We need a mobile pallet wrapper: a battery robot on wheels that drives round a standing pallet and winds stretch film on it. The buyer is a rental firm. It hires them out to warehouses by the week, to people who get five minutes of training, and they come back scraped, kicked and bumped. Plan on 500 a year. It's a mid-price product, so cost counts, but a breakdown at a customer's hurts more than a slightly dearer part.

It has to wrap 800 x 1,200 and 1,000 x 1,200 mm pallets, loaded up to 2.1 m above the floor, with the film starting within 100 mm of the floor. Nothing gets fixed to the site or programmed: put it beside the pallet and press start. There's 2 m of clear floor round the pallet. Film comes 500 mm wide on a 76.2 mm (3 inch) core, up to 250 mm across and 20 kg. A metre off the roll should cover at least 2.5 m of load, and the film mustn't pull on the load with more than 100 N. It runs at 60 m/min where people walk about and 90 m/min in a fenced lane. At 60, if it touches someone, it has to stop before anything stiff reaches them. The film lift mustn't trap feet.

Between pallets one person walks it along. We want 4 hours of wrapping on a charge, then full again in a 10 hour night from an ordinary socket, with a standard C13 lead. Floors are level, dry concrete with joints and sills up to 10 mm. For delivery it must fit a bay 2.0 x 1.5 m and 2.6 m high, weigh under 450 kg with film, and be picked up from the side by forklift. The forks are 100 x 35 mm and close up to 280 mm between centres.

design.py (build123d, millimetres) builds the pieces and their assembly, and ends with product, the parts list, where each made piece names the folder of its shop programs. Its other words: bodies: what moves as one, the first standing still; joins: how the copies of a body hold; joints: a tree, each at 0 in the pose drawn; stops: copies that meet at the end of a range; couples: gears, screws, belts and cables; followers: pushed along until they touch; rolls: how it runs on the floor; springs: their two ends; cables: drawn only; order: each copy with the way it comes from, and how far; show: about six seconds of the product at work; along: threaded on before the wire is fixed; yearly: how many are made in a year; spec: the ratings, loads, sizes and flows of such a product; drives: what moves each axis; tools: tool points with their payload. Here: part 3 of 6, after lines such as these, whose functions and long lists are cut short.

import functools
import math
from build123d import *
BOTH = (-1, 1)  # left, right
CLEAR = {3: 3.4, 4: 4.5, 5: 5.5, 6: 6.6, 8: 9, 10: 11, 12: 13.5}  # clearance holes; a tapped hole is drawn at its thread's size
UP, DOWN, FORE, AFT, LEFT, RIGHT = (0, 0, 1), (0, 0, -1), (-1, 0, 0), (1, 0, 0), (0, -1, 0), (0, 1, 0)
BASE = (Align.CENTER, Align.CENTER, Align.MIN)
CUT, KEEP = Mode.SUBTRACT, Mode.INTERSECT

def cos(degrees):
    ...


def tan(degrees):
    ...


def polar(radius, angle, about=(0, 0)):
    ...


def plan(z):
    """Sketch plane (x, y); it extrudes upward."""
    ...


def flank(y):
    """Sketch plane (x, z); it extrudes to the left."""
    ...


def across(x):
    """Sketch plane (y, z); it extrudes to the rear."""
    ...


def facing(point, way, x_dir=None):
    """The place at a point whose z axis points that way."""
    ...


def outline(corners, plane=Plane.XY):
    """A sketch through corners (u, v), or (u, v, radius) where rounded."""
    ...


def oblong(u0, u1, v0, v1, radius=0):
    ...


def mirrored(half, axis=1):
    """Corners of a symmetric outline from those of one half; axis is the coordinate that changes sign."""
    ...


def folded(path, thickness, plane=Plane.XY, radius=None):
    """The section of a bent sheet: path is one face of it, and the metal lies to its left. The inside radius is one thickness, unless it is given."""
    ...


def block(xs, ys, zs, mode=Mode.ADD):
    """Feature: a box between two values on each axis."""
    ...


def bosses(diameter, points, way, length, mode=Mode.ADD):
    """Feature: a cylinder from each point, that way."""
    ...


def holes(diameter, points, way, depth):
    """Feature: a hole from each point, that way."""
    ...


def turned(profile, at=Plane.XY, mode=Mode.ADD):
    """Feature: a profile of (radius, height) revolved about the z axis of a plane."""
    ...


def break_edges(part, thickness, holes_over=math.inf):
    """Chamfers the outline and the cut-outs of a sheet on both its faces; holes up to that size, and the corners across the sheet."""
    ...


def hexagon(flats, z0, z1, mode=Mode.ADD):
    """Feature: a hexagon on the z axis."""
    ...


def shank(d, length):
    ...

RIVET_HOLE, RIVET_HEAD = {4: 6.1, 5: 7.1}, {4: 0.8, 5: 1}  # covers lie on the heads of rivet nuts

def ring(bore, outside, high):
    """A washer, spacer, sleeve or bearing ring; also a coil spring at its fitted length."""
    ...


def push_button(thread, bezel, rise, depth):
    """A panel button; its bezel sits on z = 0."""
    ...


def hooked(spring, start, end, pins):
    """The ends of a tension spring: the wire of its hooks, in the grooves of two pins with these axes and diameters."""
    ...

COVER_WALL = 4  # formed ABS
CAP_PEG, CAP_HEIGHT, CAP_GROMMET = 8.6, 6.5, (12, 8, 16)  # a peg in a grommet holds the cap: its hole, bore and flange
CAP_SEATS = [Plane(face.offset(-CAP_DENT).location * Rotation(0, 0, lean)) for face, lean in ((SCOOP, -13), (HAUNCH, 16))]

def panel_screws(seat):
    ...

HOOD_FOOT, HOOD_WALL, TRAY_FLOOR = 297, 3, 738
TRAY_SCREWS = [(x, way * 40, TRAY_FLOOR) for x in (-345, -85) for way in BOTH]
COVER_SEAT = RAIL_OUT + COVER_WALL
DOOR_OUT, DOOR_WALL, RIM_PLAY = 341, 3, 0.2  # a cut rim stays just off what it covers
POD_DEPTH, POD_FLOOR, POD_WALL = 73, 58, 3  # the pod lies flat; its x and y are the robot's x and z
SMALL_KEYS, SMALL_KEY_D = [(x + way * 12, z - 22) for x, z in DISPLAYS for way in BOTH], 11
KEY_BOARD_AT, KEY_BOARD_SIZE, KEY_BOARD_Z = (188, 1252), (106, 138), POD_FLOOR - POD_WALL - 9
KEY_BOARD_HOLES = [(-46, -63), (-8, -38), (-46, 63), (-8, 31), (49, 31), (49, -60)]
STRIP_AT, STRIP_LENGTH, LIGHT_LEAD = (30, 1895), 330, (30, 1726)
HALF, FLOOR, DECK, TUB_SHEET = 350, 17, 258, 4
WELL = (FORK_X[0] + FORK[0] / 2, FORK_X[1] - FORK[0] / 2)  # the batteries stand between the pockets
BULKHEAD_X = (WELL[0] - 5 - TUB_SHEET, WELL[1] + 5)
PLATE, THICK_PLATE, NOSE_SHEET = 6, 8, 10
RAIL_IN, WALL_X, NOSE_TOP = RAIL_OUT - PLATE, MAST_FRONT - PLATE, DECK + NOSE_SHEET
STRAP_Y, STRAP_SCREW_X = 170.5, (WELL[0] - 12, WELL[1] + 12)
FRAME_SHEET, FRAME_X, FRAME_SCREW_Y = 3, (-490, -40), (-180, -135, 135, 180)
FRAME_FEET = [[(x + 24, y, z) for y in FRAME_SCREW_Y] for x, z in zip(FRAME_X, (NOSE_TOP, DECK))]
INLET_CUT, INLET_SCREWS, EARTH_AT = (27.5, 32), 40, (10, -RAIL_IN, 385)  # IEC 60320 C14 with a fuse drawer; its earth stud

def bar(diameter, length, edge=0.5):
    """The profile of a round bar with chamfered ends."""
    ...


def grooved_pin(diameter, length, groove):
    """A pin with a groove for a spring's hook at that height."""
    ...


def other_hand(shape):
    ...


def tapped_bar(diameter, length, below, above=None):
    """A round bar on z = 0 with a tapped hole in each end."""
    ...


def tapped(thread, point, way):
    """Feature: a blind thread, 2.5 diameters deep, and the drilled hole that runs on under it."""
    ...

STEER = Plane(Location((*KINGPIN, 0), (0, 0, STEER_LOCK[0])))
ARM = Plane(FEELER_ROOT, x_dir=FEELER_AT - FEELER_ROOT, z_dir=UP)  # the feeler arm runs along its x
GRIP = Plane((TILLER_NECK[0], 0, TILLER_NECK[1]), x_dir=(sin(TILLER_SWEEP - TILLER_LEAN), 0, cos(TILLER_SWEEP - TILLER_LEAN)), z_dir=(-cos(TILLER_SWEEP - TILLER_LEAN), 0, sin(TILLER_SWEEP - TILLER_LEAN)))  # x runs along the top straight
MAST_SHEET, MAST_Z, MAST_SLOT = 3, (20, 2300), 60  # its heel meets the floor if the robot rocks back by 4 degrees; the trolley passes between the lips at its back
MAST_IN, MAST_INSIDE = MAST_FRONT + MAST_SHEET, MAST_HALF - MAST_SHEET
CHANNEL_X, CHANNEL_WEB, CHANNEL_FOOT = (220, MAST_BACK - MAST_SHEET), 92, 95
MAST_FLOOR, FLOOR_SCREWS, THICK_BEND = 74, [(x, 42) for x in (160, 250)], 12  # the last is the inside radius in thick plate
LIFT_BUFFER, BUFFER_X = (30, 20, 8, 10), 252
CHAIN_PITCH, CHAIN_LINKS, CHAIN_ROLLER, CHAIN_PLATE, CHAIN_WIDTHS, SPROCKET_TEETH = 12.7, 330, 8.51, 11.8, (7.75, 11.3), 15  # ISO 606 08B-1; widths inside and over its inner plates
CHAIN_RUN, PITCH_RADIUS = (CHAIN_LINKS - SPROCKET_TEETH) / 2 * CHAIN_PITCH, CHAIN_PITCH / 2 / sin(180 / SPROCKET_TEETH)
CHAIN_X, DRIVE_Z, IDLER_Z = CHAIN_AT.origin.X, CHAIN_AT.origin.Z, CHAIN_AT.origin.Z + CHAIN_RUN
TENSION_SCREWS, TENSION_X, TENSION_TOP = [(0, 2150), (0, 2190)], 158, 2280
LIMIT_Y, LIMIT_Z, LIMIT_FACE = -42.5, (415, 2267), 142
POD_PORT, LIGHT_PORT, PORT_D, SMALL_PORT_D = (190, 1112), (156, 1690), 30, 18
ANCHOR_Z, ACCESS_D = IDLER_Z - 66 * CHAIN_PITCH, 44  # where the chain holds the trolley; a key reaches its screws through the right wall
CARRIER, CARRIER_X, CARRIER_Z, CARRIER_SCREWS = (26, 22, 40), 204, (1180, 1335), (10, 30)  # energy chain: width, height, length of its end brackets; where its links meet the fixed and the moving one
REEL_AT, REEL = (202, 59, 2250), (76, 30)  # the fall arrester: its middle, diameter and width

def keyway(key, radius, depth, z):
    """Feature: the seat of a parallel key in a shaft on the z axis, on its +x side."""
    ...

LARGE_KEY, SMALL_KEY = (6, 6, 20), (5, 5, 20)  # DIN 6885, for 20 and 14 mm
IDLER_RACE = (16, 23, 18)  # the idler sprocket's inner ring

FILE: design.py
def make_tensioner():
    with BuildPart() as slide:
        extrude(folded([(TENSION_X + 22, TENSION_TOP), (MAST_IN, TENSION_TOP), (MAST_IN, TENSION_SCREWS[0][1] - 18)], THICK_PLATE, flank(24), THICK_BEND), amount=48)
        holes(8, [(MAST_IN, *p) for p in TENSION_SCREWS], AFT, THICK_PLATE)
        holes(8, [(TENSION_X, 0, TENSION_TOP)], DOWN, THICK_PLATE)
        holes(22.2, [(MAST_IN, 0, IDLER_Z)], AFT, THICK_PLATE)
    return slide.part


IDLER_SEAT = CHAIN_X - IDLER_RACE[2] / 2 - MAST_IN - 1  # from the pin's foot to its shoulder


def make_idler_pin():
    seat, end = IDLER_RACE[0] / 2, IDLER_SEAT + IDLER_RACE[2] - 0.5
    with BuildPart() as pin:
        turned([*bar(22, IDLER_SEAT)[:5], (seat, IDLER_SEAT), (seat, end - 0.5), (seat - 0.5, end), (0, end)])
        tapped(8, (0, 0, end), DOWN)
    return pin.part


# ---------------------------------------------------------------- trolley
TROLLEY_X, TROLLEY_HALF, TROLLEY_Z = (222, 288), 51.5, (1195, 1517)
LIFT_RANGE = (MAST_FLOOR + LIFT_BUFFER[1] + PLATE - TROLLEY_Z[0], MAST_Z[1] - LIFT_BUFFER[1] - PLATE - TROLLEY_Z[1])
TROLLEY_AXLES, TROLLEY_AXLE, ROLLER_BEARING = [(sum(CHANNEL_X) / 2, z) for z in (1235, 1495)], 16, (12, 28, 8)
GUIDE_ROLLER_D, GUIDE_ROLLER_Y, BEARING_Y, PAD_FACE = CHANNEL_X[1] - CHANNEL_X[0] - 2 * MAST_SHEET - 1, (66, 81), 70, CHANNEL_WEB - MAST_SHEET - 0.5
CARRIAGE_BOLTS, CARRIAGE_PORT = [(way * 30, z) for way in BOTH for z in (1210, 1505)], (0, 1450)
PAD_SHIMS, EYE_AT = 4, (REEL_AT[0], 1325)  # the latter: where the fall arrester's webbing is bolted on
ANCHOR_Y, LINK_SHEET, LINK_HOLE = 2 * PLATE - TROLLEY_HALF, 1.6, 4.3  # ISO 606 08B attachment K2: its platform stands 8.9 off the pitch line, its holes 25.4 across and 12.7 along
LINK_SCREWS = [(CHAIN_X + side * CHAIN_PITCH, ANCHOR_Z + way * CHAIN_PITCH / 2) for side in BOTH for way in BOTH]


def make_trolley(brushed=True):
    with BuildPart() as trolley:
        extrude(folded(mirrored([(TROLLEY_X[0], -TROLLEY_HALF), (TROLLEY_X[1], -TROLLEY_HALF)]), PLATE, plan(TROLLEY_Z[0])), amount=TROLLEY_Z[1] - TROLLEY_Z[0])
        holes(TROLLEY_AXLE + 0.2, [(x, -TROLLEY_HALF, z) for x, z in TROLLEY_AXLES], RIGHT, 2 * TROLLEY_HALF)
        holes(6, [(TROLLEY_X[1], *p) for p in CARRIAGE_BOLTS], FORE, PLATE)
        holes(PORT_D, [(TROLLEY_X[1], *CARRIAGE_PORT)], FORE, PLATE)
        if brushed:
            break_edges(trolley.part, PLATE)
    return trolley.part


def make_trolley_cap():
    with BuildPart() as cap:
        extrude(outline(oblong(TROLLEY_X[0] + 3, TROLLEY_X[1] - 3, 3 - TROLLEY_HALF, TROLLEY_HALF - 3, 9)), amount=PLATE)
    return cap.part


def make_trolley_axle():
    r, seat, end = TROLLEY_AXLE / 2, ROLLER_BEARING[0] / 2, BEARING_Y + ROLLER_BEARING[2] - 0.2
    with BuildPart() as axle:
        turned(mirrored([(0, -end), (seat - 0.5, -end), (seat, 0.5 - end), (seat, -BEARING_Y), (r - 0.5, -BEARING_Y), (r, 0.5 - BEARING_Y)]))
        for way in BOTH:
            tapped(6, (0, 0, way * end), (0, 0, -way))
    return axle.part


def make_guide_roller():
    """Its shoulder keeps it from creeping inward on its 6001, and the pad from creeping out."""
    r, seat, (inner, outer), shoulder = GUIDE_ROLLER_D / 2, ROLLER_BEARING[1] / 2 - 0.04, GUIDE_ROLLER_Y, BEARING_Y + ROLLER_BEARING[2]
    with BuildPart() as roller:
        turned([(seat + 0.5, inner), (r - 2.5, inner), (r, inner + 2.5), (r, outer - 2.5), (r - 2.5, outer), (seat - 2, outer), (seat - 2, shoulder), (seat, shoulder), (seat, inner + 0.5)])
    return roller.part


def make_guide_pad():
    foot, sink = BEARING_Y + ROLLER_BEARING[2] + PAD_SHIMS, PAD_FACE - 1.5  # on a pack of shims, chosen to suit the welded mast
    with BuildPart() as pad:
        turned([(CLEAR[6] / 2, foot), (14.5, foot), (15, foot + 0.5), (15, PAD_FACE - 1), (14, PAD_FACE), (6.72, PAD_FACE), (6.72, sink), (CLEAR[6] / 2, sink - 6.72 + CLEAR[6] / 2)])
    return pad.part


def make_chain_anchor():
    """Its finger comes before a limit sensor 12 mm short of each buffer."""
    tip, front, finger = LIMIT_FACE + 2, LIMIT_FACE + 8, LIMIT_Z[0] - LIFT_RANGE[0]
    step, low, top, foot = CARRIER_X - CARRIER[0] / 2, ANCHOR_Z - 16, ANCHOR_Z + 30, CARRIER_Z[1]
    with BuildPart() as anchor:
        extrude(outline([(front, low, 3), (step, low, 4), (step, foot, 3), (262, foot, 5), (262, top, 5), (step - 4, top, 10), (172, finger + 12, 5), (tip, finger + 12, 1), (tip, finger - 12, 1), (front, finger - 12, 2)], flank(ANCHOR_Y)), amount=PLATE)
        holes(4, [(x, ANCHOR_Y, z) for x, z in LINK_SCREWS], LEFT, PLATE)
        holes(CLEAR[4], [(CARRIER_X, ANCHOR_Y, foot + up) for up in CARRIER_SCREWS], LEFT, PLATE)
    return anchor.part


def make_arrester_lug():
    x, z = EYE_AT
    with BuildPart() as lug:
        extrude(outline([(x - 13, z - 15, 10), (262, z - 30, 5), (262, z + 30, 5), (x - 13, z + 15, 10)], flank(TROLLEY_HALF + PLATE)), amount=PLATE)
        holes(8, [(x, TROLLEY_HALF, z)], RIGHT, PLATE)
    return lug.part


def make_attachment_link():  # one of two bent outer plates of the chain, on its left run
    half = CHAIN_WIDTHS[1] / 2
    with BuildPart() as link:
        extrude(folded([(half, CHAIN_PLATE / 2 - PITCH_RADIUS), (half, ANCHOR_Y), (18, ANCHOR_Y)], LINK_SHEET, plan(-12), 1), amount=24)
        holes(LINK_HOLE, [(x - CHAIN_X, ANCHOR_Y, z - ANCHOR_Z) for x, z in LINK_SCREWS[2:]], RIGHT, LINK_SHEET)
    return link.part


# ---------------------------------------------------------------- film carriage
CARRIAGE_X, CARRIAGE_Y, CARRIAGE_Z, SKIN = (TROLLEY_X[1], 544), (-129, 132), (1130, 1684), 1.5  # between base and top plate
BASE_SHEET = 10  # S355: its tongue sags 0.3 mm under a full roll, and first yields at 3.5 kN
BASE_UNDER, TOP_FACE = CARRIAGE_Z[0] - BASE_SHEET, CARRIAGE_Z[1] + THICK_PLATE
COLUMN_LEFT, COLUMN_RIGHT, COLUMN_BACK, COLUMN_SHEET = CARRIAGE_Y[0] - SKIN, 70, 430, 3
ROLL_AT, ROLL_SIZE, ROLL_Z = (463, -290), (230, 500, 76.2), 1146  # diameter, width, bore of the 3 inch core
STRETCH_TEETH, MOTOR_TEETH, BELT_PITCH, BELT_WIDTH = (20, 60), (24, 30), 5, 15  # HTD 5M
SLOW_AT, FAST_AT, FILM_MOTOR_AT = (484, -72), (484, 48.8), (339, -62)
# With the gate open the film is laid across the backs of both rollers; its two idlers then wrap it 160 degrees round the slow one and 130 round the fast one
GATE_AT, GATE_BACK, GATE_RANGE, GATE_TUBE, LATCH_AT, GATE_SENSOR = (526, 118), 543, (-1, 75), (521, -11.6), (568, -30), (442, -106)  # it shuts a little past its latch
GATE_FLAG = (436, 450, -98)  # on the upper arm: its trailing and leading edge and its end; it leaves the sensor within 3 degrees
GATE_IDLER, ENTRY_IDLER, EXIT_IDLER = (455, -3), (452, -120), (485, 190)
EXIT_EAR = 18  # half the width of the ears that carry the exit idler
SHIELD_RETURNS, NIP_FLANGE = ((474, -126), (491, 98)), ((422, COLUMN_RIGHT), (481, 92.5))  # the shield's sides and the column's flange shut fingers out from the rollers' nips
GATE_STOP = (28, -150)  # radius and angle of the screw that runs in the base's slot
DANCER_AT, DANCER_ARM, DANCER_REST, DANCER_SWING, DANCER_EAR = (399, 112), 65, 80, 25, (34, 112)  # the film pulls it clockwise against its spring, from about 20 to 85 N
DANCER = Location((*DANCER_AT, 0), (0, 0, DANCER_REST))
DANCER_PIN, DANCER_POST, DANCER_SPRING_Z, DANCER_SPRING = 8, (366, 3), TOP_FACE + 11, (3.5, 20, 21, 105.5)
DANCER_SPRING_ENDS = hooked(DANCER_SPRING, (*DANCER_POST, DANCER_SPRING_Z), (*polar(DANCER_EAR[0], DANCER_REST + DANCER_EAR[1], DANCER_AT), DANCER_SPRING_Z), (DANCER_PIN, DANCER_PIN))
HINGE_WASHER, IDLER_ROD, FIXED_RODS = 3, 8, (GATE_AT, DANCER_AT, EXIT_IDLER)
FLAP_Z = (CARRIAGE_Z[0] + HINGE_WASHER, CARRIAGE_Z[1] - HINGE_WASHER - 1)  # gate and dancer, over their arms
GUARD_GAP, GUARD_SHEET = 12, 5  # the safety plate's travel is longer than the lift needs to stop
GUARD_STUDS, GUARD_SWITCHES = [(303, 116), (306, -112), (472, 119), (512, -160)], [(412, -112), (412, 50), (306, -20)]  # however the plate tilts on its studs, it lifts a switch
GUARD_TOP = BASE_UNDER - GUARD_GAP
GUARD_TONGUE = (-128, -128, 120), (128, -128, 120), (128, 60, 60)  # corners from the roll's axis; the safety plate reaches past a full roll, so that no foot gets under it
UNIT_BOLTS = [(x, y + way * 35.5) for x, y in (SLOW_AT, FAST_AT) for way in BOTH]
FILM_MOTOR_SCREWS = [polar(32.5, 90 * k + 45, FILM_MOTOR_AT) for k in range(4)]
VENT_SCREWS, VENTS = [(301, z) for z in (1156, 1410, 1664)], [(355, z) for z in (1216, 1604)]
TOP_PORT, ROLLER_SLOT = (340, 40), 22  # in the top plate
SLOT_COVER, SLOT_COVER_X, SLOT_COVER_SCREWS = (26, 48), 530, 36
SLOT_SCREWS = [(SLOT_COVER_X, y + way * SLOT_COVER_SCREWS / 2) for _, y in (SLOW_AT, FAST_AT) for way in BOTH]
COVER_TOP, COVER_SLIT, COVER_SCREW = 1773, (512, 1723, 1727), (405, 1706)
DANCER_SENSOR, PHOTOCELL, TERMINALS = (DANCER_AT[0], 1656), (325, 1640), (350, 1430)  # in the column's right wall
TERMINAL_SCREWS = [(TERMINALS[0], TERMINALS[1] + way * 54) for way in BOTH]


def exit_ear():
    (x, y), edge = EXIT_IDLER, CARRIAGE_Y[1]
    return [(x + EXIT_EAR, edge, 3), (x + EXIT_EAR, y + EXIT_EAR, EXIT_EAR - 1), (x - EXIT_EAR, y + EXIT_EAR, EXIT_EAR - 1), (x - EXIT_EAR, edge, 3)]


def base_outline(plane, tongue=((-34, -36, 30), (34, -36, 30))):
    """The tongue's corners are given from the roll's axis."""
    (x0, x1), (x, y) = CARRIAGE_X, ROLL_AT
    lug = [(x1, LATCH_AT[1] - 22, 6), *[(LATCH_AT[0] + 15, LATCH_AT[1] + way * 15, 12) for way in BOTH], (x1, LATCH_AT[1] + 22, 6)]  # for the gate's latch
    return outline([(x0, CARRIAGE_Y[1], 5), (x0, -136, 5), (330, -140, 15), *[(x + u, y + v, r) for u, v, r in tongue], (x1, COLUMN_LEFT, 20), *lug, (x1, CARRIAGE_Y[1], 8), *exit_ear()], plane)


def arc_slot(centre, radius, start, end, pin, z, depth, play=0.4):
    """Feature: a slot in a plate whose ends stop a pin that swings between two angles."""
    short = math.degrees(play / radius)
    with BuildSketch(plan(z)) as slot:
        with BuildLine(mode=Mode.PRIVATE) as line:
            CenterArc(centre, radius, start + short, end - start - 2 * short)
        SlotArc(line.wire(), pin + 2 * play)
    extrude(slot.sketch, amount=depth, mode=CUT)


def make_carriage_base(brushed=True):
    with BuildPart() as base:
        extrude(base_outline(plan(BASE_UNDER)), amount=BASE_SHEET)
        for diameter, points in ((CLEAR[10], [ROLL_AT]), (CLEAR[8], [SLOW_AT, FAST_AT]), (CLEAR[5], FIXED_RODS), (11, GUARD_STUDS), (12, GUARD_SWITCHES), (6.6, [LATCH_AT])):
            holes(diameter, [(*p, BASE_UNDER) for p in points], UP, BASE_SHEET)
        arc_slot(GATE_AT, GATE_STOP[0], *[GATE_STOP[1] + end for end in GATE_RANGE], 6, BASE_UNDER, BASE_SHEET, 0.6)
        if brushed:
            break_edges(base.part, BASE_SHEET)
    return base.part


def make_safety_plate(brushed=True):
    with BuildPart() as plate:
        extrude(base_outline(plan(GUARD_TOP), GUARD_TONGUE), amount=-GUARD_SHEET)
        for diameter, points in ((22, [ROLL_AT, SLOW_AT, FAST_AT]), (13, FIXED_RODS), (5, GUARD_STUDS)):
            holes(diameter, [(*p, GUARD_TOP) for p in points], DOWN, GUARD_SHEET)
        if brushed:
            break_edges(plate.part, GUARD_SHEET, holes_over=10)
    return plate.part


def make_column(brushed=True):
    x = CARRIAGE_X[0]
    with BuildPart() as column:
        extrude(folded([*NIP_FLANGE[::-1], (x, COLUMN_RIGHT), (x, COLUMN_LEFT), (x + 26, COLUMN_LEFT)], COLUMN_SHEET, plan(CARRIAGE_Z[0])), amount=CARRIAGE_Z[1] - CARRIAGE_Z[0])
        holes(CLEAR[6], [(x, *p) for p in CARRIAGE_BOLTS], AFT, COLUMN_SHEET)
        holes(PORT_D, [(x, *CARRIAGE_PORT)], AFT, COLUMN_SHEET)
        holes(RIVET_HOLE[4], [(x, COLUMN_LEFT, z) for x, z in VENT_SCREWS], RIGHT, COLUMN_SHEET)
        for diameter, points in ((12.3, [DANCER_SENSOR, PHOTOCELL]), (3, TERMINAL_SCREWS)):
            holes(diameter, [(x, COLUMN_RIGHT, z) for x, z in points], LEFT, COLUMN_SHEET)
        if brushed:
            break_edges(column.part, COLUMN_SHEET)
    return column.part


def make_carriage_top(brushed=True):
    z = CARRIAGE_Z[1]
    with BuildPart() as top:
        *corners, last = oblong(*CARRIAGE_X, *CARRIAGE_Y, 4)
        extrude(outline([*corners, *exit_ear(), last], plan(z)), amount=THICK_PLATE)
        with BuildSketch(plan(z)):
            with Locations(*[(x + 40, y) for x, y in (SLOW_AT, FAST_AT)]):  # the rollers slide in from behind
                SlotCenterToCenter(80, ROLLER_SLOT)
            with Locations(*FILM_MOTOR_SCREWS):  # the motor slides to tighten its belt
                SlotCenterToCenter(4, 6, rotation=MOTOR_BELT_AT.orientation.Z)
        extrude(amount=THICK_PLATE, mode=CUT)
        for diameter, points in ((45, [FILM_MOTOR_AT]), (8, UNIT_BOLTS), (CLEAR[5], FIXED_RODS), (12, [GATE_SENSOR]), (5, [DANCER_POST]), (SMALL_PORT_D, [TOP_PORT]), (4, SLOT_SCREWS)):
            holes(diameter, [(*p, z) for p in points], UP, THICK_PLATE)
        arc_slot(DANCER_AT, DANCER_EAR[0], *[DANCER_REST + DANCER_EAR[1] - turn for turn in (DANCER_SWING, 0)], DANCER_PIN, z, THICK_PLATE)
        if brushed:
            break_edges(top.part, THICK_PLATE)
    return top.part


def make_slot_cover():  # keeps fingers from the belts
    with BuildPart() as cover:
        with BuildSketch():
            RectangleRounded(*SLOT_COVER, 3)
        extrude(amount=SKIN)
        holes(CLEAR[4], [(0, way * SLOT_COVER_SCREWS / 2, 0) for way in BOTH], UP, SKIN)
    return cover.part


def make_cover_tab():
    with BuildPart() as tab:
        extrude(outline([(-12, 0), (12, 0), (12, COVER_SCREW[1] - TOP_FACE + 9, 6), (-12, COVER_SCREW[1] - TOP_FACE + 9, 6)], flank(0)), amount=PLATE)
        holes(5, [(0, 0, COVER_SCREW[1] - TOP_FACE)], LEFT, PLATE)
    return tab.part


def ear_notch(end):
    """Feature: room in the right wall for the top plate's ear."""
    extrude(outline(oblong(EXIT_IDLER[0] - EXIT_EAR - 4, end, CARRIAGE_Z[1] - 5, TOP_FACE + 1, 1), flank(CARRIAGE_Y[1] + 3 * SKIN)), amount=4 * SKIN, mode=CUT)


def make_belt_guard(brushed=True):
    (y0, y1), back, front = CARRIAGE_Y, CARRIAGE_X[1] + 2 * SKIN, COVER_SCREW[0] - 14
    with BuildPart() as guard:
        extrude(folded([(front, y0 - SKIN), (back, y0 - SKIN), (back, y1 + SKIN), (front, y1 + SKIN)], SKIN, plan(CARRIAGE_Z[1])), amount=COVER_SLIT[1] - CARRIAGE_Z[1])
        holes(CLEAR[5], [(COVER_SCREW[0], y0 - SKIN, COVER_SCREW[1])], RIGHT, y1 - y0 + 2 * SKIN)
        ear_notch(EXIT_IDLER[0] + EXIT_EAR + 4)
        if brushed:
            break_edges(guard.part, SKIN)
    return guard.part


def make_carriage_cover(brushed=True):
    y0, y1, foot, (notch, _, slit) = CARRIAGE_Y[0] - 2 * SKIN, CARRIAGE_Y[1] + 2 * SKIN, CARRIAGE_Z[1], COVER_SLIT
    front, brow, back = CARRIAGE_X[0] - SKIN, 538, CARRIAGE_X[1] + 2 * SKIN
    with BuildPart() as cover:
        extrude(folded([(y1, foot), (y1, COVER_TOP), (y0, COVER_TOP), (y0, foot)], SKIN, across(front)), amount=back - front)
        extrude(outline([(front + 3.5, foot, 3), (notch - 6, foot, 4), (notch, slit, 3), (back - 2, slit, 1), (brow - 3.5, COVER_TOP - 5), (brow - 3.5, COVER_TOP), (front + 3.5, COVER_TOP)], flank(y1)), amount=y1 - y0, mode=KEEP)
        extrude(folded([(back, slit), (brow, COVER_TOP), (front, COVER_TOP), (front, foot)], SKIN, flank(y1 - 3.5)), amount=y1 - y0 - 7)
        holes(CLEAR[5], [(COVER_SCREW[0], y0, COVER_SCREW[1])], RIGHT, y1 - y0)
        ear_notch(back)
        if brushed:
            break_edges(cover.part, SKIN)
    return cover.part


VENT_FACE = COLUMN_LEFT - RIVET_HEAD[4] - SKIN

def make_vent_panel(brushed=True):
    left = VENT_FACE
    with BuildPart() as panel:
        extrude(folded([(CARRIAGE_X[0] + 1, left), (COLUMN_BACK, left), (COLUMN_BACK, COLUMN_RIGHT - 2)], SKIN, plan(CARRIAGE_Z[0] + 1)), amount=CARRIAGE_Z[1] - CARRIAGE_Z[0] - 2)
        holes(CLEAR[4], [(x, left, z) for x, z in VENT_SCREWS], RIGHT, SKIN)
        with BuildSketch(flank(left + SKIN)):
            for radius, count, web in ((12, 2, 50), (24, 3, 24), (36, 4, 15)):
                for centre in VENTS:
                    for k in range(count):
                        with BuildLine(mode=Mode.PRIVATE) as line:
                            CenterArc(centre, radius, 45 + k * 360 / count + web / 2, 360 / count - web)
                        SlotArc(line.wire(), 5)
        extrude(amount=SKIN, mode=CUT)
        if brushed:
            break_edges(panel.part, SKIN)
    return panel.part


# ---------------------------------------------------------------- stretch rollers and their drive
ROLLER_TUBE, ROLLER_Z, ROLLER_D, ROLLER_SHAFT, STUB_BEARING = (60, 2), (1142, 1672), 70, (20, 14), (15, 35, 11)
ROLLER_FOOT, PLUG_LENGTH = ROLLER_Z[0] - 4, 14
PULLEY_Z, PULLEY_HUB, PULLEY_FACE, PULLEY_FLANGE = (1712, 1740), 8, 17, 1.5  # the two levels
PULLEY_LENGTH = PULLEY_HUB + PULLEY_FACE + 2 * PULLEY_FLANGE


def make_roller_tube():
    return ring(ROLLER_TUBE[0] - 2 * ROLLER_TUBE[1], ROLLER_TUBE[0], ROLLER_Z[1] - ROLLER_Z[0])


def make_roller_sleeve():
    return ring(ROLLER_TUBE[0] + 0.1, ROLLER_D, ROLLER_Z[1] - ROLLER_Z[0] - 8)


def make_roller_head(keyed=True):
    r, plug, (large, small), z, top = ROLLER_TUBE[0] / 2, ROLLER_TUBE[0] / 2 - ROLLER_TUBE[1] - 0.15, ROLLER_SHAFT, ROLLER_Z[1], PULLEY_Z[1] + PULLEY_LENGTH
    with BuildPart() as head:
        turned([(0, z - PLUG_LENGTH), (plug - 1, z - PLUG_LENGTH), (plug, z - PLUG_LENGTH + 1), (plug, z), (r, z), (r, z + 3.5), (r - 0.5, z + 4), (large / 2, z + 4, 1), (large / 2, PULLEY_Z[1] - 0.5), (large / 2 - 0.5, PULLEY_Z[1]),
                (small / 2, PULLEY_Z[1]), (small / 2, top - 0.5), (small / 2 - 0.5, top), (0, top)])
        if keyed:
            keyway(LARGE_KEY, large / 2, 3.5, PULLEY_Z[0] + PULLEY_LENGTH / 2)
            keyway(SMALL_KEY, small / 2, 3, PULLEY_Z[1] + PULLEY_LENGTH / 2)
    return head.part


def make_roller_foot():  # seat for a 6202
    r, plug, seat, z = ROLLER_TUBE[0] / 2, ROLLER_TUBE[0] / 2 - ROLLER_TUBE[1] - 0.15, STUB_BEARING[1] / 2 - 0.01, ROLLER_Z[0]
    with BuildPart() as foot:
        turned([(seat + 0.5, ROLLER_FOOT), (r - 0.5, ROLLER_FOOT), (r, ROLLER_FOOT + 0.5), (r, z), (plug, z), (plug, z + PLUG_LENGTH - 1), (plug - 1, z + PLUG_LENGTH), (seat - 2.5, z + PLUG_LENGTH),
                (seat - 2.5, ROLLER_FOOT + STUB_BEARING[2]), (seat, ROLLER_FOOT + STUB_BEARING[2]), (seat, ROLLER_FOOT + 0.5)])
    return foot.part


def make_roller_stub():
    shoulder, seat = ROLLER_FOOT - CARRIAGE_Z[0], STUB_BEARING[0] / 2
    end = shoulder + STUB_BEARING[2]
    with BuildPart() as stub:
        turned([(4, 0), (9.5, 0), (10, 0.5), (10, shoulder), (seat, shoulder), (seat, end - 0.5), (seat - 0.5, end), (4, end)])
    return stub.part


def make_unit_housing():  # oval flange bearing for 20 mm
    with BuildPart() as housing:
        extrude(outline([(-36, 0, 26), (0, -52, 9), (36, 0, 26), (0, 52, 9)]), amount=10)
        bosses(48, [(0, 0, 0)], UP, 13)
        holes(30.6, [(0, 0, 0)], UP, 13)
        holes(CLEAR[8], [(0, way * 35.5, 0) for way in BOTH], UP, 10)
    return housing.part


def make_unit_ring():
    with BuildPart() as race:
        turned(oblong(ROLLER_SHAFT[0] / 2, 15, 1, 19.5))
        holes(5, [(0, 0, 16.2)], FORE, 16)
    return race.part


def make_film_motor():  # it hangs from z = 0
    with BuildPart() as motor:
        turned([(0, -250), (34, -250, 4), (34, -232), (40, -232, 3), (40, -76), (37, -76), (37, -70), (40, -70), (40, 0), (20, 0), (20, 4), (7.05, 4), (7.05, -30), (0, -30)])
        holes(5, [(x - FILM_MOTOR_AT[0], y - FILM_MOTOR_AT[1], 0) for x, y in FILM_MOTOR_SCREWS], DOWN, 14)
    return motor.part


MOTOR_PULLEY_Z = PULLEY_Z[0] - PULLEY_HUB


def make_film_shaft():
    start = CARRIAGE_Z[1] - 29
    with BuildPart() as shaft:
        turned([(r, z + start) for r, z in bar(ROLLER_SHAFT[1], MOTOR_PULLEY_Z + PULLEY_LENGTH - start)])
        keyway(SMALL_KEY, ROLLER_SHAFT[1] / 2, 3, MOTOR_PULLEY_Z + PULLEY_LENGTH / 2)
    return shaft.part


def belt_place(first, second, z):
    return Location((*first, z + PULLEY_FLANGE + PULLEY_FACE / 2), (0, 0, math.degrees(math.atan2(second[1] - first[1], second[0] - first[0]))))


MOTOR_BELT_AT, STRETCH_BELT_AT = belt_place(FILM_MOTOR_AT, FAST_AT, PULLEY_Z[0]), belt_place(FAST_AT, SLOW_AT, PULLEY_Z[1] + PULLEY_HUB)
MOTOR_BELT, STRETCH_BELT = (MOTOR_TEETH, math.dist(FILM_MOTOR_AT, FAST_AT)), (STRETCH_TEETH, math.dist(FAST_AT, SLOW_AT))


def belt_point(belt, along, out=0):
    """The point that far along a belt's pitch line, clockwise from the top of its first pulley, and that far outside it."""
    (r1, r2), centres = [teeth * BELT_PITCH / math.tau for teeth in belt[0]], belt[1]
    lean = math.degrees(math.asin((r1 - r2) / centres))
    run, wrap = centres * cos(lean), r2 * math.radians(180 - 2 * lean)
    if along < run:
        return polar(along, -lean, polar(r1 + out, 90 - lean))
    if along < run + wrap:
        return polar(r2 + out, 90 - lean - math.degrees((along - run) / r2), (centres, 0))
    if along < 2 * run + wrap:
        return polar(along - run - wrap, 180 + lean, polar(r2 + out, lean - 90, (centres, 0)))
    return polar(r1 + out, lean - 90 - math.degrees((along - 2 * run - wrap) / r1))


def timing_belt(belt, teeth):
    tooth = [(-1.8, -0.57), (-1.2, -2), (0, -2.55), (1.2, -2), (1.8, -0.57)]
    (r1, r2), centres = [count * BELT_PITCH / math.tau + 1.17 for count in belt[0]], belt[1]
    a, b = [polar(r, 90 - math.degrees(math.asin((r1 - r2) / centres)), (x, 0)) for r, x in ((r1, 0), (r2, centres))]
    with BuildPart() as loop:
        with BuildSketch():
            with BuildLine():
                Line(a, b)
                ThreePointArc(b, (centres + r2, 0), (b[0], -b[1]))
                Line((b[0], -b[1]), (a[0], -a[1]))
                ThreePointArc((a[0], -a[1]), (-r1, 0), a)
            make_face()
            add(outline([belt_point(belt, (k + 0.5) * BELT_PITCH + along, out) for k in range(teeth) for along, out in tooth]), mode=CUT)
        extrude(amount=BELT_WIDTH / 2, both=True)
    return loop.part


def pulley(belt, place, end, key, hub, hub_up=False):
    """The pulley at one end of a belt, its grooves on the belt's teeth; the keyway lies on +x, the set screw on +y."""
    teeth, bore = belt[0][end], ROLLER_SHAFT[key is SMALL_KEY]
    r, low = teeth * BELT_PITCH / math.tau - 0.57, 0 if hub_up else PULLEY_HUB
    seated = min((Vector(belt_point(belt, (k + 0.5) * BELT_PITCH)) - Vector(end * belt[1], 0) for k in range(90)), key=lambda p: p.length - (2 * end - 1) * p.X / 1000)
    with BuildPart() as wheel:
        with BuildSketch(plan(low + PULLEY_FLANGE)):
            Circle(r)
            with PolarLocations(r, teeth, start_angle=math.degrees(math.atan2(seated.Y, seated.X)) + place.orientation.Z):
                Polygon((0.3, -2), (0.3, 2), (-1.6, 1.4), (-2.2, 0), (-1.6, -1.4), align=None, mode=CUT)
        extrude(amount=PULLEY_FACE)
        bosses(2 * r + (5 if teeth < 40 else -6), [(0, 0, low + z) for z in (0, PULLEY_FLANGE + PULLEY_FACE)], UP, PULLEY_FLANGE)
        bosses(hub, [(0, 0, 0)], UP, PULLEY_LENGTH)
        holes(bore, [(0, 0, 0)], UP, PULLEY_LENGTH)
        block((0, bore / 2 + key[1] / 2 - 0.2), (-key[0] / 2, key[0] / 2), (0, PULLEY_LENGTH), CUT)
        holes(4, [(0, 0, PULLEY_LENGTH - 4 if hub_up else 4)], RIGHT, hub)
    return wheel.part


# ---------------------------------------------------------------- gate, dancer and idlers
IDLER_TUBE, IDLER_BEARING, IDLER_SPACER = (30, 2), (8, 22, 7), 3
BETWEEN_ARMS, FLAP_TUBE, SHIELD_SHEET = (FLAP_Z[0] + PLATE, FLAP_Z[1] - PLATE), (25, 3), 2
IDLER_ENDS = (BETWEEN_ARMS[0] + IDLER_SPACER, BETWEEN_ARMS[1] - IDLER_SPACER - 0.5)
SWUNG_IDLERS = [GATE_IDLER, ENTRY_IDLER, polar(DANCER_ARM, DANCER_REST, DANCER_AT)]
IDLERS, EXIT_SPACER, IDLER_LENGTH = [*SWUNG_IDLERS, EXIT_IDLER], 12.5, IDLER_ENDS[1] - IDLER_ENDS[0]
DANCER_BUSH = (IDLER_ROD, 10, 7.5, 15)  # flanged composite bush: bore, outside, length, flange
GATE_Y, PIVOT_HOLE, CAM_D, CAM_THROW = (-128, GATE_AT[1] + 12), IDLER_ROD + 0.4, 64, 9


def gate_arm(ear=(), flag=False):
    """A spine with a finger for each idler; the fingers swing out past the rollers' ends."""
    (x, y), (middle_x, middle_y), (entry_x, entry_y), spine, rollers = GATE_AT, GATE_IDLER, ENTRY_IDLER, GATE_TUBE[0], SLOW_AT[0]
    hub = [(GATE_BACK, GATE_Y[1], 6), (x - 12, GATE_Y[1], 10), (x - 38, y - 10, 6), (x - 30, y - 27, 6), (spine, y - 36, 8)]
    middle = [(spine, 10, 10), (rollers, 8, 20), (middle_x - 6, middle_y + 16, 11), (middle_x - 17, middle_y - 9, 11), (rollers, -34, 20), (spine, -42, 10)]
    trailing, leading, end = GATE_FLAG
    tip = [(entry_x + 10, -108, 6), (leading, end, 4), (trailing, end, 2)] if flag else [(rollers, -108, 20), (entry_x - 10, entry_y + 15, 11)]
    entry = [(spine, -108, 10), *tip, (entry_x - 16, entry_y - 11, 11), (500, GATE_Y[0] - 6, 20), (GATE_BACK, GATE_Y[0], 6)]
    with BuildPart() as arm:
        extrude(outline([*hub, *middle, *entry, *ear]), amount=PLATE)
        for diameter, point in ((PIVOT_HOLE, GATE_AT), (CLEAR[5], GATE_IDLER), (CLEAR[5], ENTRY_IDLER)):
            holes(diameter, [(*point, 0)], UP, PLATE)
    return arm.part


def make_upper_gate_arm():
    return gate_arm(flag=True)


def make_lower_gate_arm():
    x, y = LATCH_AT
    with BuildPart() as arm:
        add(gate_arm([(GATE_BACK, y - 22, 6), (x + 14, y - 14, 12), (x + 14, y + 14, 12), (GATE_BACK, y + 22, 6)]))
        for diameter, point in ((12, LATCH_AT), (6, polar(*GATE_STOP, GATE_AT)), (PIVOT_HOLE, GATE_TUBE)):  # latch, stop screw, the tube's vent
            holes(diameter, [(*point, 0)], UP, PLATE)
    return arm.part


def make_gate_shield(brushed=True):
    (left, right), back = SHIELD_RETURNS, GATE_BACK - SHIELD_SHEET
    with BuildPart() as shield:
        extrude(folded([left, (back, left[1]), (back, right[1]), right], SHIELD_SHEET, plan(BETWEEN_ARMS[0])), amount=BETWEEN_ARMS[1] - BETWEEN_ARMS[0])
        if brushed:
            break_edges(shield.part, SHIELD_SHEET)
    return shield.part


def make_flap_tube():
    """It keeps the two arms of the gate, and those of the dancer, from twisting."""
    return ring(FLAP_TUBE[0] - 2 * FLAP_TUBE[1], FLAP_TUBE[0], BETWEEN_ARMS[1] - BETWEEN_ARMS[0])


def make_dancer_arm():
    (x, y), hub, tip = polar(*DANCER_EAR), FLAP_TUBE[0] / 2 + 6, DANCER_ARM + 12
    with BuildPart() as arm:
        extrude(outline([(-hub, -hub, hub - 1), (tip, -12, 11), (tip, 12, 11), (12, hub, 10), (x + 10, y + 10, 8), (x - 11, y + 10, 8)]), amount=PLATE)
        for diameter, point in ((DANCER_BUSH[1], (0, 0)), (CLEAR[5], (DANCER_ARM, 0)), (5, (x, y))):
            holes(diameter, [(*point, 0)], UP, PLATE)
    return arm.part


def make_dancer_cam():
    """An eccentric: over the dancer's swing its edge draws 4 mm back from the sensor that sets the film motor's speed."""
    with BuildPart() as cam:
        bosses(CAM_D, [(*polar(CAM_THROW, DANCER_EAR[1]), 0)], UP, THICK_PLATE)
        holes(FLAP_TUBE[0] + 0.3, [(0, 0, 0)], UP, THICK_PLATE)
    return cam.part


def spring_anchor(foot):
    with BuildPart() as anchor:
        add(grooved_pin(DANCER_PIN, DANCER_SPRING_Z - foot + 7, DANCER_SPRING_Z - foot))
        bosses(5, [(0, 0, 0)], DOWN, 5)
    return anchor.part


def make_hinge_rod():
    return tapped_bar(IDLER_ROD, CARRIAGE_Z[1] - CARRIAGE_Z[0], 5)


def make_idler_rod():
    return tapped_bar(IDLER_ROD, BETWEEN_ARMS[1] - BETWEEN_ARMS[0], 5)


def make_idler_tube():
    return ring(IDLER_TUBE[0] - 2 * IDLER_TUBE[1], IDLER_TUBE[0], IDLER_LENGTH - 4)


def make_distance_tube():
    return ring(9, 12, IDLER_LENGTH - 2 * IDLER_BEARING[2])


def make_idler_cap():  # seat for a 608
    r, plug, seat = IDLER_TUBE[0] / 2, IDLER_TUBE[0] / 2 - IDLER_TUBE[1] - 0.1, IDLER_BEARING[1] / 2 - 0.005
    with BuildPart() as cap:
        turned([(seat + 0.4, 0), (r, 0), (r, 2), (plug, 2), (plug, 17), (plug - 0.8, 18), (seat - 2, 18), (seat - 2, IDLER_BEARING[2]), (seat, IDLER_BEARING[2]), (seat, 0.4)])
    return cap.part


LATCH_THREAD, LATCH_TRAVEL = 20, 6  # index plunger M12 x 1.5; its hexagon stands on z = 0
LATCH_SEAT = (*LATCH_AT, CARRIAGE_Z[0] + 1 + LATCH_THREAD)


def make_latch_body():
    with BuildPart() as body:
        turned([*shank(12, LATCH_THREAD), (6, 0), (0, 0)])
        hexagon(14, 0, 7)
        holes(6.06, [(0, 0, 7)], DOWN, LATCH_THREAD + 7)
    return body.part


def make_latch_pin():
    with BuildPart() as pin:
        turned([*shank(6, LATCH_THREAD + LATCH_TRAVEL), (3, 7), (7.8, 7), (7.8, 14, 6), (12.5, 21, 2), (12.5, 25, 2), (7, 31, 6), (0, 31)])
    return pin.part


# ---------------------------------------------------------------- film roll
SPINDLE_D, SPINDLE_NECK, ADAPTOR_LENGTH, SPINDLE_SHOULDER = 25, 20, 50, 1550
# The roll's weight and a spring press the lower adaptor on a lining: the film comes off with about 20 N, from a full roll as from a spent one
BRAKE_LINING, BRAKE_SPRING, ADAPTOR_TOP = (50, 70, 2), (3, 34, 4, 50), ROLL_Z + 36
CORE_CONE, CORE_GRIP = 5, 4  # the core wedges on a cone of that half angle, which is as wide as its bore so far inside it
BRAKE_SPRING_ENDS = [(*ROLL_AT, ADAPTOR_TOP + up) for up in (2, 42)]


def make_roll_spindle():
    r, neck, shoulder = SPINDLE_D / 2, SPINDLE_NECK / 2, SPINDLE_SHOULDER - CARRIAGE_Z[0]
    end = shoulder + ADAPTOR_LENGTH + 0.5
    with BuildPart() as spindle:
        turned([*bar(SPINDLE_D, shoulder)[:5], (neck, shoulder), (neck, end - 1), (neck - 1, end), (0, end)])
        tapped(10, (0, 0, 0), UP)
        tapped(8, (0, 0, end), DOWN)
    return spindle.part


def cone_radius(z):
    return ROLL_SIZE[2] / 2 + (ROLL_Z + CORE_GRIP - z) * tan(CORE_CONE)


def make_lower_adaptor():
    """The roll's weight wedges its card core on the cone, which so passes five times the brake's torque or more; the flange only catches a worn core."""
    bore, foot, flange, top = SPINDLE_D / 2 + 0.1, CARRIAGE_Z[0] + BRAKE_LINING[2], (ROLL_Z - 12, ROLL_Z - 8), ADAPTOR_TOP
    with BuildPart() as adaptor:
        turned([(bore + 0.5, foot), (BRAKE_LINING[1] / 2, foot), (BRAKE_LINING[1] / 2, flange[0]), (48, flange[0]), (48, flange[1]), (cone_radius(flange[1]), flange[1]), (cone_radius(top - 2), top - 2),
                (cone_radius(top) - 2, top), (bore, top), (bore, foot + 0.5)])
    return adaptor.part


def make_upper_adaptor():
    bore, r = SPINDLE_NECK / 2 + 0.1, ROLL_SIZE[2] / 2 - 0.2
    with BuildPart() as adaptor:
        turned([(bore + 0.5, 0), (r - 1, 0), (r, 1), (r, ADAPTOR_LENGTH - 20), (r - 12, ADAPTOR_LENGTH), (bore, ADAPTOR_LENGTH), (bore, 0.5)])
    return adaptor.part


def make_film_roll():  # the mouth of its core is drawn as the cone has widened it
    with BuildPart() as roll:
        turned([(ROLL_SIZE[2] / 2, CORE_GRIP), (cone_radius(ROLL_Z), 0), (ROLL_SIZE[0] / 2, 0, 3), (ROLL_SIZE[0] / 2, ROLL_SIZE[1], 3), (ROLL_SIZE[2] / 2, ROLL_SIZE[1])])
    return roll.part


# ---------------------------------------------------------------- frames under the hood
FRAME_TOP, FRAME_HALF, FRAME_NECK = TRAY_FLOOR - HOOD_WALL - RIVET_HEAD[5], 200, 70
BRACKET_SCREWS = [[(FRAME_X[0], -y, z) for y, z in ((172, 606), (164, 652))], [(FRAME_X[1] + FRAME_SHEET, -y, z) for y, z in ((240, 620), (229, 666))]]  # on the left
CHARGER_AT, CHARGER_SIZE = Plane((FRAME_X[0] + FRAME_SHEET, 0, 480), x_dir=RIGHT, z_dir=AFT), (200, 120, 62)
SWITCHGEAR = Plane((FRAME_X[1], 0, 0), x_dir=LEFT, z_dir=FORE)  # the rear frame's front face
CONTROLLER_AT, CONTROLLER_SIZE, CONTACTOR_AT, CONTACTOR_SIZE, FUSE_AT, FUSE_SIZE = (100, 400), (140, 90, 44), (-50, 400), (50, 70, 46), (-140, 400), (56, 32, 26)
FUSE_BOX_AT, FUSE_BOX_SIZE = (-132, 478), (84, 36, 26)
MAIN_BOARD_AT, MAIN_BOARD_SIZE, BOARD, BOARD_LIFT = (0, 570), (200, 120), 1.6, 10
MAIN_BOARD_HOLES = [(x, way * 54) for x in (-94, 0, 94) for way in BOTH]
BOARD_FUSES = [(1, -30), (11, -30)]
FRAME_PORTS, FRAME_PORT_D = [(-140, 570), (140, 570)], 40
PLUGS = {"supply": (18, -50), "lift": (66, -50), "film": (-71, -50), "logic": (-74, 48), "tiller": (-47, 48), "bumper": (-20, 48), "traction": (22, 48), "keypad": (48, 48), "mast": (74, 48),
         "carriage": (-92, 14), "charger": (-92, -10), "light": (92, 14), "steering": (92, 0)}  # on the main board


def ears(size, at=(0, 0)):
    """The two screw holes in the foot of a cased unit."""
    return [(at[0] + way * (size[0] / 2 + 8), at[1]) for way in BOTH]


SWITCHGEAR_SCREWS = ears(CONTROLLER_SIZE, CONTROLLER_AT) + ears(CONTACTOR_SIZE, CONTACTOR_AT) + ears(FUSE_SIZE, FUSE_AT) + ears(FUSE_BOX_SIZE, FUSE_BOX_AT)


def both_sides(points):
    return [(x, side * -y, z) for side in BOTH for x, y, z in points]


def make_front_frame(brushed=True):
    x, reach = FRAME_X[0], TRAY_SCREWS[0][0] + 20
    with BuildPart() as frame:
        extrude(folded([(reach, FRAME_TOP), (x, FRAME_TOP), (x, NOSE_TOP), (x + 38, NOSE_TOP)], FRAME_SHEET, flank(FRAME_HALF)), amount=2 * FRAME_HALF)
        extrude(outline(mirrored([(FRAME_HALF, NOSE_TOP), (FRAME_HALF, 664, 10), (FRAME_NECK, 704, 10), (FRAME_NECK, FRAME_TOP)], 0), across(x)), amount=reach - x, mode=KEEP)
        holes(CLEAR[6], FRAME_FEET[0], UP, FRAME_SHEET)
        holes(RIVET_HOLE[5], [(*p[:2], FRAME_TOP) for p in TRAY_SCREWS[:2]], DOWN, FRAME_SHEET)
        holes(CLEAR[6], both_sides(BRACKET_SCREWS[0]), AFT, FRAME_SHEET)
        holes(CLEAR[5], [CHARGER_AT.from_local_coords(p) for p in ears(CHARGER_SIZE)], FORE, FRAME_SHEET)
        extrude(outline(oblong(-150, 150, 305, 400, 20), across(x)), amount=FRAME_SHEET, mode=CUT)
        if brushed:
            break_edges(frame.part, FRAME_SHEET)
    return frame.part


def make_rear_frame(brushed=True):
    x, reach, wing = FRAME_X[1], TRAY_SCREWS[2][0] - 20, 256
    with BuildPart() as frame:
        extrude(folded([(reach, FRAME_TOP - FRAME_SHEET), (x, FRAME_TOP - FRAME_SHEET), (x, DECK), (x + 38, DECK)], FRAME_SHEET, flank(wing)), amount=2 * wing)
        extrude(outline(mirrored([(FRAME_HALF, DECK), (FRAME_HALF, 540, 20), (wing, 596, 10), (wing, 690, 10), (FRAME_NECK, 712, 10), (FRAME_NECK, FRAME_TOP)], 0), across(reach)), amount=x + 38 - reach, mode=KEEP)
        holes(CLEAR[6], FRAME_FEET[1], UP, FRAME_SHEET)
        holes(RIVET_HOLE[5], [(*p[:2], FRAME_TOP) for p in TRAY_SCREWS[2:]], DOWN, FRAME_SHEET)
        holes(CLEAR[6], both_sides(BRACKET_SCREWS[1]), FORE, FRAME_SHEET)
        for diameter, points in ((CLEAR[5], SWITCHGEAR_SCREWS), (3, [(MAIN_BOARD_AT[0] + u, MAIN_BOARD_AT[1] + v) for u, v in MAIN_BOARD_HOLES]), (FRAME_PORT_D, FRAME_PORTS)):
            holes(diameter, [SWITCHGEAR.from_local_coords(p) for p in points], AFT, FRAME_SHEET)
        if brushed:
            break_edges(frame.part, FRAME_SHEET)
    return frame.part


BRACKET_FACE = -COVER_WALL - RIVET_HEAD[5]  # behind a dent's floor


@functools.cache
def panel_bracket(rear):
    """One leg lies on a frame, the other behind the dent in the left panel."""
    seat, screws, away = CAP_SEATS[rear].offset(BRACKET_FACE), BRACKET_SCREWS[rear], Vector(AFT if rear else FORE)
    section = Plane(seat.origin, x_dir=seat.z_dir, z_dir=seat.z_dir.cross(away))
    leg, along = section.to_local_coords(Vector(screws[0])), section.to_local_coords(seat.origin + section.z_dir.cross(away))
    corner = leg - along * (leg.X / along.X)
    end = corner + (leg - corner).normalized() * ((leg - corner).length + 16)
    with BuildPart() as bracket:
        extrude(folded([(end.X, end.Y), (0, corner.Y), (0, 24)], FRAME_SHEET, section), amount=44, both=True)
        holes(RIVET_HOLE[5], panel_screws(seat), -seat.z_dir, FRAME_SHEET)
        holes(CAP_GROMMET[0] + 0.2, [seat.origin], -seat.z_dir, FRAME_SHEET)
        holes(CLEAR[6], screws, away, FRAME_SHEET)
    return bracket.part


def make_front_left_bracket():
    return panel_bracket(False)


def make_front_right_bracket():
    return other_hand(panel_bracket(False))


def make_rear_left_bracket():
    return panel_bracket(True)


def make_rear_right_bracket():
    return other_hand(panel_bracket(True))


DOOR_MAGNET, DOOR_POST = (12, 3), (5.6, DOOR_OUT - COVER_SEAT - DOOR_WALL)  # it reaches from a screw's head to the door


def make_door_post():
    """Its socket goes over the screw's head, and bears the door's weight."""
    seat = DOOR_MAGNET[0] / 2 + 0.05
    with BuildPart() as post:
        turned([(0, DOOR_MAGNET[1]), (seat, DOOR_MAGNET[1]), (seat, -3.5), (7.5, -3.5), (8, -3), (8, DOOR_POST[1] - DOOR_POST[0]), (0, DOOR_POST[1] - DOOR_POST[0])])
    return post.part


# ---------------------------------------------------------------- electrics
BATTERY, BATTERY_X, BATTERY_POLES = (171, 330, 220), sum(WELL) / 2, [(-40, way * 128) for way in BOTH]  # 12 V, 110 Ah, M8 poles
BATTERY_TOP, POLE_HEIGHT, STRAP_SHEET = FLOOR + TUB_SHEET + BATTERY[2], 6, 2
STRAP_PAD = (6, 4)  # sponge rubber, free and squeezed
WELL_PAD, WELL_PAD_Z = (140, 60, 13), 130  # sponge rubber round the batteries, squeezed by about 2 mm
POLES = [(BATTERY_X + x, side * STRAP_Y + y, BATTERY_TOP + POLE_HEIGHT) for side in BOTH for x, y in BATTERY_POLES]  # minus, link, link, plus


def make_battery():
    with BuildPart() as battery:
        extrude(outline(oblong(-BATTERY[0] / 2, BATTERY[0] / 2, -BATTERY[1] / 2, BATTERY[1] / 2, 8)), amount=BATTERY[2])
        bosses(20, [(*p, BATTERY[2]) for p in BATTERY_POLES], UP, POLE_HEIGHT)
        holes(8, [(*p, BATTERY[2] + POLE_HEIGHT) for p in BATTERY_POLES], DOWN, 14)
    return battery.part


def make_battery_strap():
    (front, back), x0, x1 = STRAP_SCREW_X, WELL[0] + 1, WELL[1] - 1
    with BuildPart() as strap:
        extrude(folded([(front - 9.5, DECK), (x0, DECK), (x0, BATTERY_TOP + STRAP_PAD[1]), (x1, BATTERY_TOP + STRAP_PAD[1]), (x1, DECK), (back + 9.5, DECK)], STRAP_SHEET, flank(15)), amount=30)
        holes(CLEAR[8], [(x, 0, DECK) for x in STRAP_SCREW_X], UP, STRAP_SHEET)  # they clear the studs' flanges
    return strap.part


def make_strap_pad():  # it hangs from z = 0
    with BuildPart() as pad:
        block((-50, 50), (-12.5, 12.5), (-STRAP_PAD[0], 0))
    return pad.part


def make_well_divider():  # it spans the well between the batteries
    with BuildPart() as divider:
        extrude(outline(oblong(BULKHEAD_X[0] + TUB_SHEET, BULKHEAD_X[1], WELL_PAD_Z - 20, WELL_PAD_Z + 20), flank(THICK_PLATE / 2)), amount=THICK_PLATE)
    return divider.part


def make_well_pad():
    with BuildPart() as pad:
        Box(*WELL_PAD, align=BASE)
    return pad.part


def make_earth_terminal():  # crimp ring for M6
    with BuildPart() as terminal:
        bosses(11.6, [(0, 0, 0)], UP, 0.75)
        block((0, 12), (-1.4, 1.4), (0, 0.75))
        bosses(4.3, [(11, 0, 1.65)], AFT, 10)
        holes(6.4, [(0, 0, 0)], UP, 0.75)
    return terminal.part


@functools.cache
def make_cable_lug():
    with BuildPart() as lug:
        extrude(outline([(-8, -8, 7), (16, -8), (16, 8), (-8, 8, 7)]), amount=2)
        bosses(9, [(14, 0, 4.5)], AFT, 14)
        holes(8.4, [(0, 0, 0)], UP, 2)
    return lug.part


@functools.cache
def cased_unit(size, studs=0, ribs=0):
    """A bought unit on a foot with two ears; studs are its power terminals."""
    w, h, high = size[0] / 2, size[1] / 2, size[2]
    with BuildPart() as unit:
        extrude(outline(oblong(-w - 15, w + 15, -min(h, 20), min(h, 20), 5)), amount=3)
        extrude(outline(oblong(-w, w, -h, h, 4)), amount=high)
        for k in range(ribs):
            block((-w, w), [(k + 1) * size[1] / (ribs + 1) - h + way * 3 for way in BOTH], (high - 10, high), CUT)
        for k in range(studs):
            bosses(9, [(stud(size, studs, k)[0], 0, high)], UP, 8)
        holes(CLEAR[5], [(*p, 0) for p in ears(size)], UP, 3)
    return unit.part


def stud(size, studs, k):
    return ((k + 0.5) * size[0] / studs - size[0] / 2, 0, size[2] + 8)


def make_inlet():  # IEC 60320 C14; its flange lies on z = 0
    with BuildPart() as inlet:
        extrude(outline(mirrored([(25, -3, 4), (15, -18, 2), (-15, -18, 2), (-25, -3, 4)])), amount=3)
        extrude(outline(oblong(0.2 - INLET_CUT[0] / 2, INLET_CUT[0] / 2 - 0.2, 0.2 - INLET_CUT[1] / 2, INLET_CUT[1] / 2 - 0.2, 2.3)), amount=-24)
        extrude(outline(mirrored([(12.3, -3.3), (12.3, 8.3), (7.3, 13.3)], 0), plan(3)), amount=-16.5, mode=CUT)
        for x, y in ((-7, 3), (7, 3), (0, 7)):  # pins, and their tabs
            block((x - 1, x + 1), (y - 2, y + 2), (-14, 1.5))
            block((x - 0.4, x + 0.4), (y - 3.15, y + 3.15), (-32, -24))
        block((-12, 12), (-14.2, -6.2), (2, 3), CUT)  # fuse drawer
        with Locations(*[(way * INLET_SCREWS / 2, 0, 3) for way in BOTH]):
            CounterSinkHole(CLEAR[3] / 2, 3.36, 3, 90)
    return inlet.part


def make_isolator():
    with BuildPart() as isolator:
        add(push_button(22, 32, 8, 52))
        extrude(outline(oblong(-16, 16, -4, 4, 3), plan(7)), amount=16)  # its handle
    return isolator.part


def make_terminal_strip():
    with BuildPart() as strip:
        extrude(outline(oblong(-60, 60, -9, 9, 2)), amount=4)
        for k in range(12):
            block((8 * k - 47.5, 8 * k - 40.5), (-9, 9), (4, 15))
        holes(CLEAR[3], [(z - TERMINALS[1], 0, 0) for _, z in TERMINAL_SCREWS], UP, 4)
    return strip.part


def bare_board(size, points):
    with BuildPart() as board:
        with BuildSketch():
            RectangleRounded(*size, 3)
        extrude(amount=BOARD)
        holes(3.2, [(*p, 0) for p in points], UP, BOARD)
    return board.part


def make_main_board():
    with BuildPart() as board:
        add(bare_board(MAIN_BOARD_SIZE, MAIN_BOARD_HOLES))
        holes(2.4, [(*p, 0) for p in BOARD_FUSES], UP, BOARD)  # pegs of the fuse holders
    return board.part


def make_keypad_board():
    return bare_board(KEY_BOARD_SIZE, KEY_BOARD_HOLES)


# ---------------------------------------------------------------- controls
KEY_HEIGHT, STOP_RING = POD_FLOOR - KEY_BOARD_Z + 1, (22.3, 45, 1)


@functools.cache
def key_cap(width, height, radius):
    with BuildPart() as key:
        with BuildSketch():
            RectangleRounded(width, height, radius)
        extrude(amount=KEY_HEIGHT)
    return key.part


def make_round_key():
    with BuildPart() as key:
        turned([(0, 0), (SMALL_KEY_D / 2, 0), (SMALL_KEY_D / 2, KEY_HEIGHT, 0.8), (0, KEY_HEIGHT)])
    return key.part


def make_stop_button():  # for a 22 mm hole; its contact block is drawn round
    with BuildPart() as button:
        turned([(0, -47), (10, -47), (10, -14), (11, -14), (11, 0), (14.8, 0), (14.8, 11), (9, 11), (9, 20), (20, 20, 1.5), (20, 39, 9.5), (0, 39)])
    return button.part


def make_light_strip():
    with BuildPart() as strip:
        block((-5, 5), (-STRIP_LENGTH / 2, STRIP_LENGTH / 2), (0, 1))
        with Locations((0, 0, 1)), GridLocations(0, 16.5, 1, 20):
            Box(5, 5, 1.6, align=BASE)
    return strip.part


# ---------------------------------------------------------------- places that several pieces share
def at(x, y, z):
    return Location((x, y, z))


def outward(x, y, z, side):
    """The place on a side face at that distance from the middle."""
    return facing((x, side * y, z), (0, side, 0), UP)


def in_column(x, y, z):
    return facing((x, y, z), LEFT, UP)


STEERING, TILLER_TOP, FEELER = STEER.location, STEER.location * GRIP.location, STEER.location * ARM.location
